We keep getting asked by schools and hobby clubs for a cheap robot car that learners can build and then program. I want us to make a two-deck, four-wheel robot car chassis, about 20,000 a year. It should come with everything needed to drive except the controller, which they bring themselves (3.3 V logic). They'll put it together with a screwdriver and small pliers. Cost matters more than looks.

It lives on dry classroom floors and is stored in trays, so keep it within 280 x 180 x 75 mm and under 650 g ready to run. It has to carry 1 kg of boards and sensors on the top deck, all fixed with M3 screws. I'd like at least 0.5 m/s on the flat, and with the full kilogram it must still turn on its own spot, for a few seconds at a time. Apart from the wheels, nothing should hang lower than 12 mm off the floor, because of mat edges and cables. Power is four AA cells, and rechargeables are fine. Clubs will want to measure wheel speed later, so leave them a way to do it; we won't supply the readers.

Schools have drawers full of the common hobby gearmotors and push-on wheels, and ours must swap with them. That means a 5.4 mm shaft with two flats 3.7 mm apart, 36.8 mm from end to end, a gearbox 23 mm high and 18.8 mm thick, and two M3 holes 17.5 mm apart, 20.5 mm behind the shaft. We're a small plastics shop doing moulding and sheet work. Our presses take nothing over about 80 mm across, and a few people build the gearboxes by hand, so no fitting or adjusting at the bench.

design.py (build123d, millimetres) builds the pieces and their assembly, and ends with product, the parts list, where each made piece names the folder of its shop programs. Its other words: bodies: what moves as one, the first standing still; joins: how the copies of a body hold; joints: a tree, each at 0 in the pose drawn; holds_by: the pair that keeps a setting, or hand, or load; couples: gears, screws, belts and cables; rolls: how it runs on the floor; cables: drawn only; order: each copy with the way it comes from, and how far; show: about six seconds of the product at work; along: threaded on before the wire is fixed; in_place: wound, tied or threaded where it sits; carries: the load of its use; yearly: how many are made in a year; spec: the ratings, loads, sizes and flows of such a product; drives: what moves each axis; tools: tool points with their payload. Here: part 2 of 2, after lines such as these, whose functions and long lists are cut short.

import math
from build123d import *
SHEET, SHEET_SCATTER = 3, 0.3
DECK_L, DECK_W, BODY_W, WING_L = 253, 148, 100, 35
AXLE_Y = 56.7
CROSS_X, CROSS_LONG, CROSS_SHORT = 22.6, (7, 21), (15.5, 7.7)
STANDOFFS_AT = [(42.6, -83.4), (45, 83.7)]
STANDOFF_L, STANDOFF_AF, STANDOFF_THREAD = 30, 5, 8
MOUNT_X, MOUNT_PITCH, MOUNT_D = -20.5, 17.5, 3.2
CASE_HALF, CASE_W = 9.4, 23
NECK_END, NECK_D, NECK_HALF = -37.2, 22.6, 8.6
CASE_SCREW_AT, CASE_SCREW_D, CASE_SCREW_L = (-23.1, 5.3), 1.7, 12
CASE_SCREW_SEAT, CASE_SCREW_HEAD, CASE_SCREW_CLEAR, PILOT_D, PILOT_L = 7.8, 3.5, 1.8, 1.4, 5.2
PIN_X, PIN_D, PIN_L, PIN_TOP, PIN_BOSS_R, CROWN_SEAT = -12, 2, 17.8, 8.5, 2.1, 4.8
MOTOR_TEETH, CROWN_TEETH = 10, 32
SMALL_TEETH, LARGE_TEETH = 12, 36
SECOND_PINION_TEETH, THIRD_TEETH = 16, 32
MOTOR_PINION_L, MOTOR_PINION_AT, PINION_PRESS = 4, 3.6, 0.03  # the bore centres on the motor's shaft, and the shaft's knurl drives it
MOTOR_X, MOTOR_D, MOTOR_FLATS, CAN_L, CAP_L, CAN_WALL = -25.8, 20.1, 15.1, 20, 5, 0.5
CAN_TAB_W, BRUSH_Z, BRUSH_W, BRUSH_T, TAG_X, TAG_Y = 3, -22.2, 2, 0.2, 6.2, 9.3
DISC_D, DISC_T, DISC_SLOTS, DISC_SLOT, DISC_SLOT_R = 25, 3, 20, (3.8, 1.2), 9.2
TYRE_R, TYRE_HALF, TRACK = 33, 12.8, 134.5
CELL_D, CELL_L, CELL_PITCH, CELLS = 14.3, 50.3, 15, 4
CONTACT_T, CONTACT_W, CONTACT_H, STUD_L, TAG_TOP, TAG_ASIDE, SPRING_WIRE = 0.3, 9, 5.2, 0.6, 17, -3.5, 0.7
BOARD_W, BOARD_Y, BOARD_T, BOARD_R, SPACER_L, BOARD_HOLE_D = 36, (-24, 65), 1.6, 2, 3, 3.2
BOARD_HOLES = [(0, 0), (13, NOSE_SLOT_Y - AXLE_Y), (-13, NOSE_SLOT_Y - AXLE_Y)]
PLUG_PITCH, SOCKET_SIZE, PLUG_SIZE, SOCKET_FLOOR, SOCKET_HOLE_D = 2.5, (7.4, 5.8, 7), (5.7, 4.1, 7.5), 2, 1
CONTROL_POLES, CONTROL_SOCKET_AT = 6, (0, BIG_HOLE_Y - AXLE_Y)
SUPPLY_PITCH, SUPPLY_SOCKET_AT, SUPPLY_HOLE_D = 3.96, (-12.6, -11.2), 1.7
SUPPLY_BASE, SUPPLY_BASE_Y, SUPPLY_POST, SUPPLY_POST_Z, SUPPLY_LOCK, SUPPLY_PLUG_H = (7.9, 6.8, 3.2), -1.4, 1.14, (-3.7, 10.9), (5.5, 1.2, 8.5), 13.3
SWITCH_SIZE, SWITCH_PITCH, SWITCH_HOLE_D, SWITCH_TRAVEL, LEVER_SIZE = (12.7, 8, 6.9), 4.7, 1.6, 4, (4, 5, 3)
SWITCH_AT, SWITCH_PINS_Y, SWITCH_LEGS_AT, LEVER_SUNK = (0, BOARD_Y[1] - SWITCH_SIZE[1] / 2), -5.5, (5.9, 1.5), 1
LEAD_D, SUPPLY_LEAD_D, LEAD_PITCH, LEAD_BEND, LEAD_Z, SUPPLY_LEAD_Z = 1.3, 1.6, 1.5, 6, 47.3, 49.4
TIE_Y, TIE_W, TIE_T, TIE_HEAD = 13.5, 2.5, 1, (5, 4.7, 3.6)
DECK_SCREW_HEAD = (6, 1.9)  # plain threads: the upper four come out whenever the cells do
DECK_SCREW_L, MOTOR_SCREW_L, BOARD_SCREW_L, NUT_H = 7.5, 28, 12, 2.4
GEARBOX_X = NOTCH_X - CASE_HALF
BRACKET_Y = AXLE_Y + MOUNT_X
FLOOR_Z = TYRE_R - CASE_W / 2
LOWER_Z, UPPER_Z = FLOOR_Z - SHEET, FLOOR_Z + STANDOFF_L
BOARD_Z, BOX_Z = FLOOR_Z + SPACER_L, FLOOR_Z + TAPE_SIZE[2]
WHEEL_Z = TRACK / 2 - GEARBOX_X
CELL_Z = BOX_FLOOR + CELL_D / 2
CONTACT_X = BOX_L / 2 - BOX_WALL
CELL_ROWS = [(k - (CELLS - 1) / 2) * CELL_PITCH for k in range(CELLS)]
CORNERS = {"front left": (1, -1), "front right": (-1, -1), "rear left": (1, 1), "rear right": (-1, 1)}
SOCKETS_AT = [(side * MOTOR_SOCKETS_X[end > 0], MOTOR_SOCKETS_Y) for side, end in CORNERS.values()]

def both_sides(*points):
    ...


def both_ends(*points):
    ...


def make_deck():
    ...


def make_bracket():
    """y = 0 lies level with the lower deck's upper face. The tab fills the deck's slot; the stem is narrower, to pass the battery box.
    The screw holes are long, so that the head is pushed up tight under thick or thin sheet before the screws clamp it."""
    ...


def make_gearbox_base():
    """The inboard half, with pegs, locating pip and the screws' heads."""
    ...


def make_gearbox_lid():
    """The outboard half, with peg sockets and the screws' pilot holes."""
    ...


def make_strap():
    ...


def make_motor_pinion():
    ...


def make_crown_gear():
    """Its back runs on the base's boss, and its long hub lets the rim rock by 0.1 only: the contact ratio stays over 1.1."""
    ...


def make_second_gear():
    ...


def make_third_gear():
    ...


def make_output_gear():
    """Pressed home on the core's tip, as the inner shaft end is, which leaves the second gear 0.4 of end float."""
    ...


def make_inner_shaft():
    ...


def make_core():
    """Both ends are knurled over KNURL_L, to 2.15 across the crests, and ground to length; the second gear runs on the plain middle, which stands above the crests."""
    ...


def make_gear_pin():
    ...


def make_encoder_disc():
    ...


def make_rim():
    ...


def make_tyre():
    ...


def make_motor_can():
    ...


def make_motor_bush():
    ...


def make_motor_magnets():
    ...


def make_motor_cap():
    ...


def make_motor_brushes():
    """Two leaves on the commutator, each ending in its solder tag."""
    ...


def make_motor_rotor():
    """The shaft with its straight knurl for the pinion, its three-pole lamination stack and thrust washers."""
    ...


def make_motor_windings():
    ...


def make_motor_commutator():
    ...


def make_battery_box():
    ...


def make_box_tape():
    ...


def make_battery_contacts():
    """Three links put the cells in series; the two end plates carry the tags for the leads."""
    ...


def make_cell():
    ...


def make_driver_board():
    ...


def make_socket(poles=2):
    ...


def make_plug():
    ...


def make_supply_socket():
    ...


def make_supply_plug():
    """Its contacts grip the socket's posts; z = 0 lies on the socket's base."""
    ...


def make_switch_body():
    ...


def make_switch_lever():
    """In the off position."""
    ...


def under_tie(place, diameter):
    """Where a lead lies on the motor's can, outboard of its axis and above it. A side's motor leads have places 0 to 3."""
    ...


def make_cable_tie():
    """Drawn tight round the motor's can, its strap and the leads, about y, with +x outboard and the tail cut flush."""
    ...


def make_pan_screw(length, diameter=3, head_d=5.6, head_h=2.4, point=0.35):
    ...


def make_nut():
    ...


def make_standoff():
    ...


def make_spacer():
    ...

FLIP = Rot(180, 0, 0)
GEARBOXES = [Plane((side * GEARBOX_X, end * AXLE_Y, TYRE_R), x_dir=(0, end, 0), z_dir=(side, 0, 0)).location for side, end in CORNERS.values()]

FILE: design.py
MOTORS = [gearbox * Plane.YZ.offset(MOTOR_X).location for gearbox in GEARBOXES]
BRACKETS = [Plane((side * (GEARBOX_X + way * CASE_HALF), end * BRACKET_Y, FLOOR_Z), x_dir=(0, side * way, 0), z_dir=(side * way, 0, 0)).location for side, end in CORNERS.values() for way in (-1, 1)]
MOUNTS = [gearbox * Pos(x, y) for gearbox in GEARBOXES for x, y in both_ends((MOUNT_X, MOUNT_PITCH / 2))]
BOARD = Pos(0, AXLE_Y, BOARD_Z)
BOARD_SCREWS = [Pos(x, AXLE_Y + y) for x, y in BOARD_HOLES]
CELL_X = CONTACT_X - CONTACT_T - STUD_L - CELL_L

if __name__ == "__main__":
    deck, bracket, standoff, nut, spacer = make_deck(), make_bracket(), make_standoff(), make_nut(), make_spacer()
    deck_screw, motor_screw, board_screw = make_pan_screw(DECK_SCREW_L, 3, *DECK_SCREW_HEAD), make_pan_screw(MOTOR_SCREW_L), make_pan_screw(BOARD_SCREW_L)
    base, lid, strap, case_screw = make_gearbox_base(), make_gearbox_lid(), make_strap(), make_pan_screw(CASE_SCREW_L, CASE_SCREW_D, 3.2, 1.4, 1.3)
    motor_pinion, crown_gear, second_gear, third_gear = make_motor_pinion(), make_crown_gear(), make_second_gear(), make_third_gear()
    output_gear, inner_shaft, core, gear_pin = make_output_gear(), make_inner_shaft(), make_core(), make_gear_pin()
    can, bush, magnets, cap, brushes = make_motor_can(), make_motor_bush(), make_motor_magnets(), make_motor_cap(), make_motor_brushes()
    rotor, windings, commutator = make_motor_rotor(), make_motor_windings(), make_motor_commutator()
    disc, rim, tyre = make_encoder_disc(), make_rim(), make_tyre()
    cell, socket, plug, tie = make_cell(), make_socket(), make_plug(), make_cable_tie()
    assembly = Compound(children=[
        Pos(0, 0, LOWER_Z) * deck,  # Deck-1
        Pos(0, 0, UPPER_Z) * deck,  # Deck-2
        *[Pos(x, y, FLOOR_Z) * standoff for x, y in both_sides(*STANDOFFS_AT)],  # Standoff
        *[Pos(x, y, LOWER_Z) * FLIP * deck_screw for x, y in both_sides(*STANDOFFS_AT)],  # Deck screw
        *[Pos(x, y, UPPER_Z + SHEET) * deck_screw for x, y in both_sides(*STANDOFFS_AT)],  # Deck screw
        *[place * bracket for place in BRACKETS],  # T bracket
        *[place * Pos(0, 0, CASE_HALF + SHEET) * motor_screw for place in MOUNTS],  # Motor screw
        *[place * Pos(0, 0, -CASE_HALF - SHEET) * FLIP * nut for place in MOUNTS],  # Motor nut
        *[place * FLIP * base for place in GEARBOXES],  # Gearbox base
        *[place * lid for place in GEARBOXES],  # Gearbox lid
        *[place * Pos(x, y, -CASE_SCREW_SEAT) * FLIP * case_screw for place in GEARBOXES for x, y in both_ends(CASE_SCREW_AT)],  # Case screw
        *[place * strap for place in GEARBOXES],  # Motor strap
        *[place * Pos(PIN_X, 0, PIN_TOP - PIN_L) * gear_pin for place in GEARBOXES],  # Gear pin
        *[place * Pos(PIN_X, 0) * crown_gear for place in GEARBOXES],  # Crown gear
        *[place * second_gear for place in GEARBOXES],  # Second gear
        *[place * Pos(PIN_X, 0) * third_gear for place in GEARBOXES],  # Third gear
        *[place * output_gear for place in GEARBOXES],  # Output gear
        *[place * core for place in GEARBOXES],  # Output core
        *[place * FLIP * inner_shaft for place in GEARBOXES],  # Inner shaft
        *[place * Pos(0, 0, CROSS_X - GEARBOX_X + DISC_T / 2) * FLIP * disc for place in GEARBOXES],  # Encoder disc
        *[place * Pos(0, 0, WHEEL_Z) * rim for place in GEARBOXES],  # Rim
        *[place * Pos(0, 0, WHEEL_Z) * tyre for place in GEARBOXES],  # Tyre
        *[place * can for place in MOTORS],  # Motor can
        *[place * bush for place in MOTORS],  # Motor bush
        *[place * magnets for place in MOTORS],  # Motor magnets
        *[place * cap for place in MOTORS],  # Motor end cap
        *[place * brushes for place in MOTORS],  # Motor brushes
        *[place * rotor for place in MOTORS],  # Motor rotor
        *[place * windings for place in MOTORS],  # Motor windings
        *[place * commutator for place in MOTORS],  # Motor commutator
        *[place * Pos(0, 0, MOTOR_PINION_AT) * motor_pinion for place in MOTORS],  # Motor pinion
        Pos(0, 0, FLOOR_Z) * make_box_tape(),  # Box tape-1
        Pos(0, 0, BOX_Z) * make_battery_box(),  # Battery box-1
        Pos(0, 0, BOX_Z) * make_battery_contacts(),  # Battery contacts-1
        *[Pos(0, y, BOX_Z + CELL_Z) * Rot(0, 90 * (-1) ** k, 0) * Pos(0, 0, CELL_X) * cell for k, y in enumerate(CELL_ROWS)],  # Cell
        *[place * Pos(0, 0, BOARD_Z + BOARD_T) * nut for place in BOARD_SCREWS],  # Deck nut
        *[place * Pos(0, 0, FLOOR_Z) * spacer for place in BOARD_SCREWS],  # Board spacer
        *[place * Pos(0, 0, LOWER_Z) * FLIP * board_screw for place in BOARD_SCREWS],  # Board screw
        BOARD * make_driver_board(),  # Driver board-1
        *[BOARD * Pos(x, y, BOARD_T) * socket for x, y in SOCKETS_AT],  # Socket
        *[BOARD * Pos(x, y, BOARD_T + SOCKET_FLOOR) * plug for x, y in SOCKETS_AT],  # Plug
        BOARD * Pos(*SUPPLY_SOCKET_AT, BOARD_T) * make_supply_socket(),  # Supply socket-1
        BOARD * Pos(*SUPPLY_SOCKET_AT, BOARD_T + SUPPLY_BASE[2]) * make_supply_plug(),  # Supply plug-1
        BOARD * Pos(*CONTROL_SOCKET_AT, BOARD_T) * make_socket(CONTROL_POLES),  # Control socket-1
        BOARD * Pos(*SWITCH_AT, BOARD_T) * make_switch_body(),  # Switch body-1
        BOARD * Pos(*SWITCH_AT, BOARD_T) * make_switch_lever(),  # Switch lever-1
        *[Pos(side * GEARBOX_X, TIE_Y, TYRE_R) * Rot(0, 0, 90 - 90 * side) * tie for side in (1, -1)],  # Cable tie
    ])


# ---------------------------------------------------------------- Product

def copies(piece, *numbers):
    return [f"{piece}-{n}" for n in numbers]


def put(names, way, travel):
    return {"put": names, "from": way, "travel": travel}


def drive_line(n, corner):
    """Bodies, joints, couples and joins of one wheel with its gearmotor."""
    side, end = CORNERS[corner]
    wheel, third, second, crown, motor = (f"{corner} {what}" for what in ("wheel", "third gear", "second gear", "crown gear", "rotor"))
    axle, pin = [side * GEARBOX_X, end * AXLE_Y, TYRE_R], [side * GEARBOX_X, end * (AXLE_Y + PIN_X), TYRE_R]
    of = lambda *pieces: [f"{piece}-{n}" for piece in pieces]
    hinge = lambda name, at, axis: {"name": name, "type": "hinge", "on": "chassis", "moves": name, "at": at, "axis": axis}
    return {
        "bodies": {wheel: of("Output gear", "Output core", "Inner shaft", "Encoder disc", "Rim", "Tyre"), third: of("Third gear"), second: of("Second gear"),
                   crown: of("Crown gear"), motor: of("Motor rotor", "Motor windings", "Motor commutator", "Motor pinion")},
        "joints": [hinge(wheel, axle, [1, 0, 0]), hinge(third, pin, [1, 0, 0]), hinge(second, axle, [1, 0, 0]), hinge(crown, pin, [1, 0, 0]),
                   hinge(motor, [side * GEARBOX_X, end * (AXLE_Y + MOTOR_X), TYRE_R], [0, side * end, 0])],
        "couples": [{"follows": third, "drive": wheel, "ratio": -LARGE_TEETH / SMALL_TEETH, "between": of("Third gear", "Output gear")},
                    {"follows": second, "drive": third, "ratio": -THIRD_TEETH / SECOND_PINION_TEETH, "between": of("Second gear", "Third gear")},
                    {"follows": crown, "drive": second, "ratio": -LARGE_TEETH / SMALL_TEETH, "between": of("Crown gear", "Second gear")},
                    {"follows": motor, "drive": crown, "ratio": -CROWN_TEETH / MOTOR_TEETH, "between": of("Motor pinion", "Crown gear")}],
        "joins": [[*of(a, b), how] for a, b, how in (
            ("Output gear", "Output core", "press"), ("Inner shaft", "Output core", "press"), ("Encoder disc", "Inner shaft", "press"), ("Rim", "Output gear", "press"),
            ("Tyre", "Rim", "snap"), ("Motor pinion", "Motor rotor", "press"), ("Motor strap", "Gearbox base", "snap"), ("Motor strap", "Gearbox lid", "snap"))],
        # 57.6 to 1, and 167 rpm without load. Rated is at the 0.4 A that the motor's fuse holds; peak is the stall at the 5 V that each motor gets with all four stalled
        "drives": [{"joint": wheel, "by": of("Motor can", "Motor rotor"), "rated": 0.03, "peak": 0.094, "speed": 1000, "brake": False}],
    }


def gearmotor_steps(n, corner):
    """The gearmotor and the wheel of one corner, each built aside."""
    side, end = CORNERS[corner]
    outboard, inboard, behind = [side, 0, 0], [-side, 0, 0], [0, -end, 0]
    of = lambda *pieces: [f"{piece}-{n}" for piece in pieces]
    return [
        {"group": f"shaft {n}", "steps": [{"put": of("Inner shaft")}, put(of("Output core"), outboard, 20)]},
        {"group": f"motor {n}", "steps": [{"put": of(*MOTOR_PARTS)}, put(of("Motor pinion"), [0, end, 0], 10)]},
        {"group": f"gearmotor {n}", "steps": [
            {"put": of("Gearbox base")}, put(of("Gear pin"), outboard, 20), put([f"@shaft {n}"], outboard, 30),
            put(of("Crown gear"), outboard, 30), put([f"@motor {n}"], outboard, 30),
            *[put(of(piece), outboard, 30) for piece in ("Second gear", "Third gear", "Output gear", "Gearbox lid")],
            put(copies("Case screw", 2 * n - 1, 2 * n), inboard, 20), put(of("Motor strap"), behind, 30), put(of("Encoder disc"), inboard, 10)]},
        {"group": f"wheel {n}", "steps": [{"put": of("Rim")}, put(of("Tyre"), outboard, 30)]},
    ]


def mounting_steps(n, corner):
    side, end = CORNERS[corner]
    pair = (2 * n - 1, 2 * n)
    return [put(copies("T bracket", pair[0]), BELOW, 35), put([f"@gearmotor {n}"], ABOVE, 35), put(copies("T bracket", pair[1]), [side, 0, 0], 15),
            put(copies("Motor screw", *pair), [side, 0, 0], 35), put(copies("Motor nut", *pair), [-side, 0, 0], 6)]


def lead(plus, diameter, points):
    return {"d": diameter, "finish": "red plastic" if plus else "black plastic", "through": [["chassis", list(at), list(way)] for at, way in points]}


def into_plug(x, y, top):
    return [((x, y, top), BELOW), ((x, y, top - 2), BELOW)]


def through_tie(side, place, diameter):
    out, up = under_tie(place, diameter)
    return [((side * (GEARBOX_X + out), TIE_Y + way * TIE_W / 2, TYRE_R + up), BACK) for way in (-1, 1)]


def motor_leads(n, corner):
    """From the two tags in a slack loop to the tie on the rear motor, over its neck, and inward to the motor's plug."""
    side, end = CORNERS[corner]
    socket_x, socket_y = SOCKETS_AT[n - 1]
    inward, plug_y = (-side, 0, 0), AXLE_Y + socket_y
    leads = []
    for pole in (1, -1):
        x, y, z = (MOTORS[n - 1] * Pos(pole * TAG_X, TAG_Y, BRUSH_Z)).position
        place = 2 * (end > 0) + (pole != side)  # counted from the innermost of a side's four leads
        tied = through_tie(side, place, LEAD_D)
        pin_x, lane, row = socket_x - pole * PLUG_PITCH / 2, tied[0][0][0], plug_y + (place - 3) * LEAD_PITCH
        loop = [((x + side * out, y + along, z + up), (side * way[0], *way[1:])) for (out, along, up), way in LOOPS[place]]
        over_neck = ((lane, AXLE_Y + NECK_END, tied[0][0][2] + 1.5), (0, 1, 0.5))
        leads.append(lead(pole > 0, LEAD_D, [*loop, *tied, over_neck, ((lane, row - LEAD_BEND, LEAD_Z), BACK), ((lane - side * LEAD_BEND, row, LEAD_Z), inward),
                                             ((pin_x + side * 9, row, LEAD_Z), inward), *into_plug(pin_x, plug_y, PLUG_TOP)]))
    return leads


def supply_leads():
    """Red goes straight from its tag to the supply plug, black by way of the right-hand tie. Both cross above the motors' leads."""
    plug_y, tag_x, tag_z = AXLE_Y + SUPPLY_SOCKET_AT[1], CONTACT_T / 2 - CONTACT_X, BOX_Z + TAG_TOP - 0.5
    red = [((tag_x, CELL_ROWS[-1] + TAG_ASIDE, tag_z), ABOVE), ((tag_x + 9, CELL_ROWS[-1] + 3, SUPPLY_LEAD_Z), (1, 0.7, 0))]
    black = [((tag_x, CELL_ROWS[0] + TAG_ASIDE, tag_z), ABOVE), ((tag_x - 3, CELL_ROWS[0] + 5, LEAD_Z - 1), (-0.3, 1, 0)),
             *through_tie(-1, -1, SUPPLY_LEAD_D), ((tag_x, CELL_ROWS[-1] + 5, SUPPLY_LEAD_Z), (1, 0.6, 0))]
    pins = [SUPPLY_SOCKET_AT[0] + way * SUPPLY_PITCH / 2 for way in (1, -1)]
    return [lead(start is red, SUPPLY_LEAD_D, [*start, ((x, plug_y - 7, SUPPLY_LEAD_Z), BACK), *into_plug(x, plug_y, SUPPLY_PLUG_TOP)]) for start, x in zip((red, black), pins)]


def made(folder, material, finish, **more):
    return {"folder": folder, "material": material, "finish": finish, **more}


def part_of(unit, material, finish, grams, **more):
    return {"bought": unit, "material": material, "finish": finish, "grams": grams, **more}


ABOVE, BELOW, BACK = [0, 0, 1], [0, 0, -1], [0, 1, 0]
PLUG_TOP = BOARD_Z + BOARD_T + SOCKET_FLOOR + PLUG_SIZE[2]
SUPPLY_PLUG_TOP = BOARD_Z + BOARD_T + SUPPLY_BASE[2] + SUPPLY_PLUG_H
# The slack loop of each motor lead: places (outboard, back, up) from its tag, and the way that it runs there
LOOPS = [[((0, 0, 0), (0.5, -0.3, 1)), ((2, -3, 7), (0, -0.2, 1)), ((-5, -1, 19), (-1, 0.5, 0.1)), ((-11.4, 9, 18.5), (0, 1, -0.1))],
         [((0, 0, 0), (-0.2, 0.2, 1)), ((-6, 4.5, 6), (-1, 1, 0)), ((-10, 13, 5.2), (0, 1, -0.1))],
         [((0, 0, 0), (0, -1, 0)), ((-4.3, -5.2, 2.5), (-1, 0, 0.6)), ((-8.6, 0, 4.9), (0, 1, 0))],
         [((0, 0, 0), (0.5, -0.4, 1)), ((3, -4.5, 8), (0.1, -0.5, 1)), ((-0.5, -8, 17.5), (-0.8, 0.1, 0.7)), ((-6.8, -1.5, 18.3), (-0.15, 1, -0.4))]]
MOTOR = "small brushed DC motor 130, 6 V, 9600 rpm, 1 A at stall, knurled shaft"
MOTOR_STALL = 0.113  # N m at the wheel with 6 V at the tags
MOTOR_PARTS = {
    "Motor can": part_of(MOTOR, "steel", "zinc steel", 5.2), "Motor bush": part_of(MOTOR, "sintered bronze", "bronze", 0.2),
    "Motor magnets": part_of(MOTOR, "ferrite", "dark grey ferrite", 4), "Motor end cap": part_of(MOTOR, "nylon", "black plastic", 0.9),
    "Motor brushes": part_of(MOTOR, "phosphor bronze", "brass", 0.1), "Motor rotor": part_of(MOTOR, "steel", "steel", 5),
    "Motor windings": part_of(MOTOR, "copper", "copper", 1.7), "Motor commutator": part_of(MOTOR, "copper", "copper", 0.2),
}
HOLDER = "battery holder 4 x AA, 62 x 57 x 15, open, ABS with plated bronze contacts"
SWITCH = "slide switch SPDT, 12.7 x 6.9, 4 mm travel, right angle, 5 A at 28 V DC"
SOCKETS = [*copies("Socket", 1, 2, 3, 4), "Supply socket-1", "Control socket-1"]
NUMBERED = list(enumerate(CORNERS, 1))
LINES = [drive_line(n, corner) for n, corner in NUMBERED]

product = {
    "name": "Two-deck four-wheel robot car chassis",
    "yearly": 20000,
    "pieces": {
        "Deck": made("deck", "acrylic", "#0c0c0c plastic"),
        "T bracket": made("t_bracket", "acrylic", "#0c0c0c plastic"),
        "Gearbox base": made("gearbox_base", "ABS", "#f0d010 plastic"),
        "Gearbox lid": made("gearbox_lid", "ABS", "#f0d010 plastic"),
        "Motor strap": made("motor_strap", "TPU", "clear", flexible=True),
        "Motor pinion": made("motor_pinion", "acetal (POM)", "white plastic"),
        "Crown gear": made("crown_gear", "acetal (POM)", "white plastic"),
        "Second gear": made("second_gear", "acetal (POM)", "white plastic"),
        "Third gear": made("third_gear", "acetal (POM)", "white plastic"),
        "Output gear": made("output_gear", "acetal (POM)", "white plastic"),
        "Inner shaft": made("inner_shaft", "acetal (POM)", "white plastic"),
        "Output core": made("output_core", "bolt steel 23MnB4", "steel"),
        "Encoder disc": made("encoder_disc", "ABS", "black plastic"),
        "Rim": made("rim", "ABS", "#e8d414 plastic"),
        "Tyre": made("tyre", "TPE", "black rubber"),
        "Driver board": made("driver_board", "FR4", "black plastic"),
        **MOTOR_PARTS,
        "Gear pin": part_of(f"needle roller DIN 5402, {PIN_D} x {PIN_L}, hardened and ground", "steel", "steel", 0.44),
        "Case screw": {"bought": f"TAPPING {CASE_SCREW_D}x{CASE_SCREW_L}"},
        "Deck screw": part_of("pan head screw M3 x 7.5, head 6 x 1.9, cross recess", "steel", "nickel", 0.7, threads=[{"male": True, "d": 3, "pitch": 0.5, "from": [0, 0, 0], "to": [0, 0, -DECK_SCREW_L]}]),
        "Motor screw": {"bought": f"ISO7045 M3x{MOTOR_SCREW_L}", "finish": "nickel"},
        "Board screw": {"bought": f"ISO7045 M3x{BOARD_SCREW_L}", "finish": "nickel"},
        "Motor nut": {"bought": "ISO4032 M3", "finish": "nickel"},
        "Deck nut": {"bought": "ISO4032 M3", "finish": "nickel"},
        "Standoff": part_of("hexagon standoff M3 x 30, female-female, 5 across flats, brass", "brass", "brass", 4.6, threads=[
            {"male": False, "d": 3, "pitch": 0.5, "from": [0, 0, z], "to": [0, 0, z + way * STANDOFF_THREAD]} for z, way in ((0, 1), (STANDOFF_L, -1))]),
        "Board spacer": part_of("round spacer M3 x 3, bore 3.2, outside 6, nylon", "nylon", "black plastic", 0.07),
        "Battery box": part_of(HOLDER, "ABS", "black plastic", 13),
        "Battery contacts": part_of(HOLDER, "phosphor bronze", "nickel", 2.2, flexible=True),
        "Box tape": part_of("double-sided acrylic foam tape, pad 50 x 50 x 1", "foam", "black foam", 1.5),
        "Cell": {"bought": "AA cell, nickel-zinc, rechargeable, 1.65 V, 1500 mAh", "material": "steel", "finish": "dark grey paint", "grams": 25},
        "Socket": part_of("JST XH socket B2B-XH-A, 2 poles, 3 A", "nylon", "white plastic", 0.3),
        "Plug": part_of("JST XH plug XHP-2, 2 poles, 3 A", "nylon", "white plastic", 0.2),
        "Supply socket": part_of("JST VH socket B2P-VH, 2 poles, 10 A", "nylon", "white plastic", 0.6),
        "Supply plug": part_of("JST VH plug VHR-2N, 2 poles, 10 A", "nylon", "white plastic", 0.7),
        "Control socket": part_of("JST XH socket B6B-XH-A, 6 poles, 3 A", "nylon", "white plastic", 0.7),
        "Cable tie": part_of("cable tie 2.5 x 100, nylon, 80 N", "pa66", "black plastic", 0.3, flexible=True),
        "Switch body": part_of(SWITCH, "zinc steel", "zinc steel", 1.5),
        "Switch lever": part_of(SWITCH, "pom", "black plastic", 0.3),
    },
    "bodies": {"chassis": ["Deck-1"], **{name: parts for line in LINES for name, parts in line["bodies"].items()}, "switch": ["Switch lever-1"]},
    "joints": [*[joint for line in LINES for joint in line["joints"]],
               {"name": "switch", "type": "slide", "on": "chassis", "moves": "switch", "at": [SWITCH_AT[0], AXLE_Y + BOARD_Y[1], BOARD_Z + BOARD_T + SWITCH_SIZE[2] / 2],
                "axis": [-1, 0, 0], "range": [0, SWITCH_TRAVEL], "holds_by": ["Switch body-1", "Switch lever-1"]}],
    "couples": [couple for line in LINES for couple in line["couples"]],
    "drives": [drive for line in LINES for drive in line["drives"]],
    "joins": [*[join for line in LINES for join in line["joins"]], ["Box tape-1", "Deck-1", "glue"], ["Battery box-1", "Box tape-1", "glue"],
              *[[cell, "Battery box-1", "rests"] for cell in copies("Cell", 1, 2, 3, 4)], *[[part, "Driver board-1", "solder"] for part in (*SOCKETS, "Switch body-1")],
              *[[f"Plug-{n}", f"Socket-{n}", "press"] for n, corner in NUMBERED], ["Supply plug-1", "Supply socket-1", "press"],
              ["Cable tie-1", "Motor can-3", "tie"], ["Cable tie-2", "Motor can-4", "tie"]],
    "rolls": {"along": [0, -1, 0], "wheels": [[f"{corner} wheel", f"Tyre-{n}"] for n, corner in NUMBERED]},
    # Alkaline cells sag further, and turn the car on the spot with half the payload.
    "tools": [{"on": "Deck-2", "at": [0, 0, UPPER_Z + SHEET], "payload_kg": 1}],
    "carries": [{"on": ["Deck-2"], "newtons": 10}],
    # Motor rail: 6.6 V from four nickel-zinc AA cells behind 0.24 ohm in all, 0.7 A running; with all four motors stalled 5.8 V and 3.3 A.
    # Two 22 AWG leads to J5 (10 A), resettable fuse F1 against shorts (holds 2.6 A), switch SW1 (5 A), which cuts all four drives, and the bridges.
    # Suppressor D1 holds the rail near 9 V when the car is pushed by hand (the bridges bear 11), and trips F1 if the cells are put in backwards.
    # Front left motor: bridge U1, fuse F2, plug J1. Front right: U2, F3, J2. Rear left: U3, F4, J3. Rear right: U4, F5, J4.
    # Each has a 24 AWG pair, a 3 A plug and a 1.8 A bridge, and draws 0.84 to 0.9 A stalled, 1.5 A for a moment when reversed at speed.
    # F2 to F5 hold 0.4 A and trip at 0.8 A: they let a turn of some seconds pass, and cut off a jammed motor in about a minute.
    # Logic rail: 3.3 V, 1 A from step-down converter U5, for the bridges' logic and the controller. It holds down to 3.6 V; the worst dip, at a reversal, is to 5.2 V.
    # Keyed socket J6, under the rear cable hole, has 3.3 V, ground and two inputs a side. The kit has no brake, fan or reader for its discs.
    # The wheels stand still until a controller raises these inputs; the buyer brings it, and it is left out
    "cables": [*[cable for n, corner in NUMBERED for cable in motor_leads(n, corner)], *supply_leads()],

    # The gears are greased before the lid goes on, and the leads are soldered to their tags before the motors and the box go in; neither is a step here
    "order": [
        *[step for n, corner in NUMBERED for step in gearmotor_steps(n, corner)],
        {"group": "board", "steps": [{"put": ["Driver board-1"]}, put(SOCKETS, ABOVE, 10), put(["Switch body-1", "Switch lever-1"], ABOVE, 10)]},
        {"put": ["Deck-1"]},
        *[step for n, corner in NUMBERED for step in mounting_steps(n, corner)],
        put(["Box tape-1"], ABOVE, 30), put(["Battery box-1", "Battery contacts-1"], ABOVE, 30),
        put(copies("Board spacer", 1, 2, 3), ABOVE, 10), put(["@board"], ABOVE, 30), put(copies("Board screw", 1, 2, 3), BELOW, 15), put(copies("Deck nut", 1, 2, 3), ABOVE, 15),
        {"put": copies("Cable tie", 1, 2), "in_place": "tied"},
        put([*copies("Plug", 1, 2, 3, 4), "Supply plug-1"], ABOVE, 15), *[put([cell], ABOVE, 25) for cell in copies("Cell", 1, 2, 3, 4)],
        put(copies("Standoff", 1, 2, 3, 4), ABOVE, 10), put(copies("Deck screw", 1, 2, 3, 4), BELOW, 12),
        put(["Deck-2"], ABOVE, 15), put(copies("Deck screw", 5, 6, 7, 8), ABOVE, 12),
        *[put([f"@wheel {n}"], [CORNERS[corner][0], 0, 0], 30) for n, corner in NUMBERED],
    ],
    "show": [{"move": {"switch": SWITCH_TRAVEL}, "seconds": 0.4}, {"move": {"roll": 300}, "seconds": 1.8}, {"move": {"roll": -150}, "seconds": 2.2},
             {"move": {"roll": 0}, "seconds": 1.2}, {"move": {"switch": 0}, "seconds": 0.4}],
    "spec": {"size": [DECK_L, TRACK + 2 * TYRE_HALF, 2 * TYRE_R], "grams": 585, "volts": 6.6,
             "loads": [{"joint": drive["joint"], "newton_metres": MOTOR_STALL} for line in LINES for drive in line["drives"]]},
}
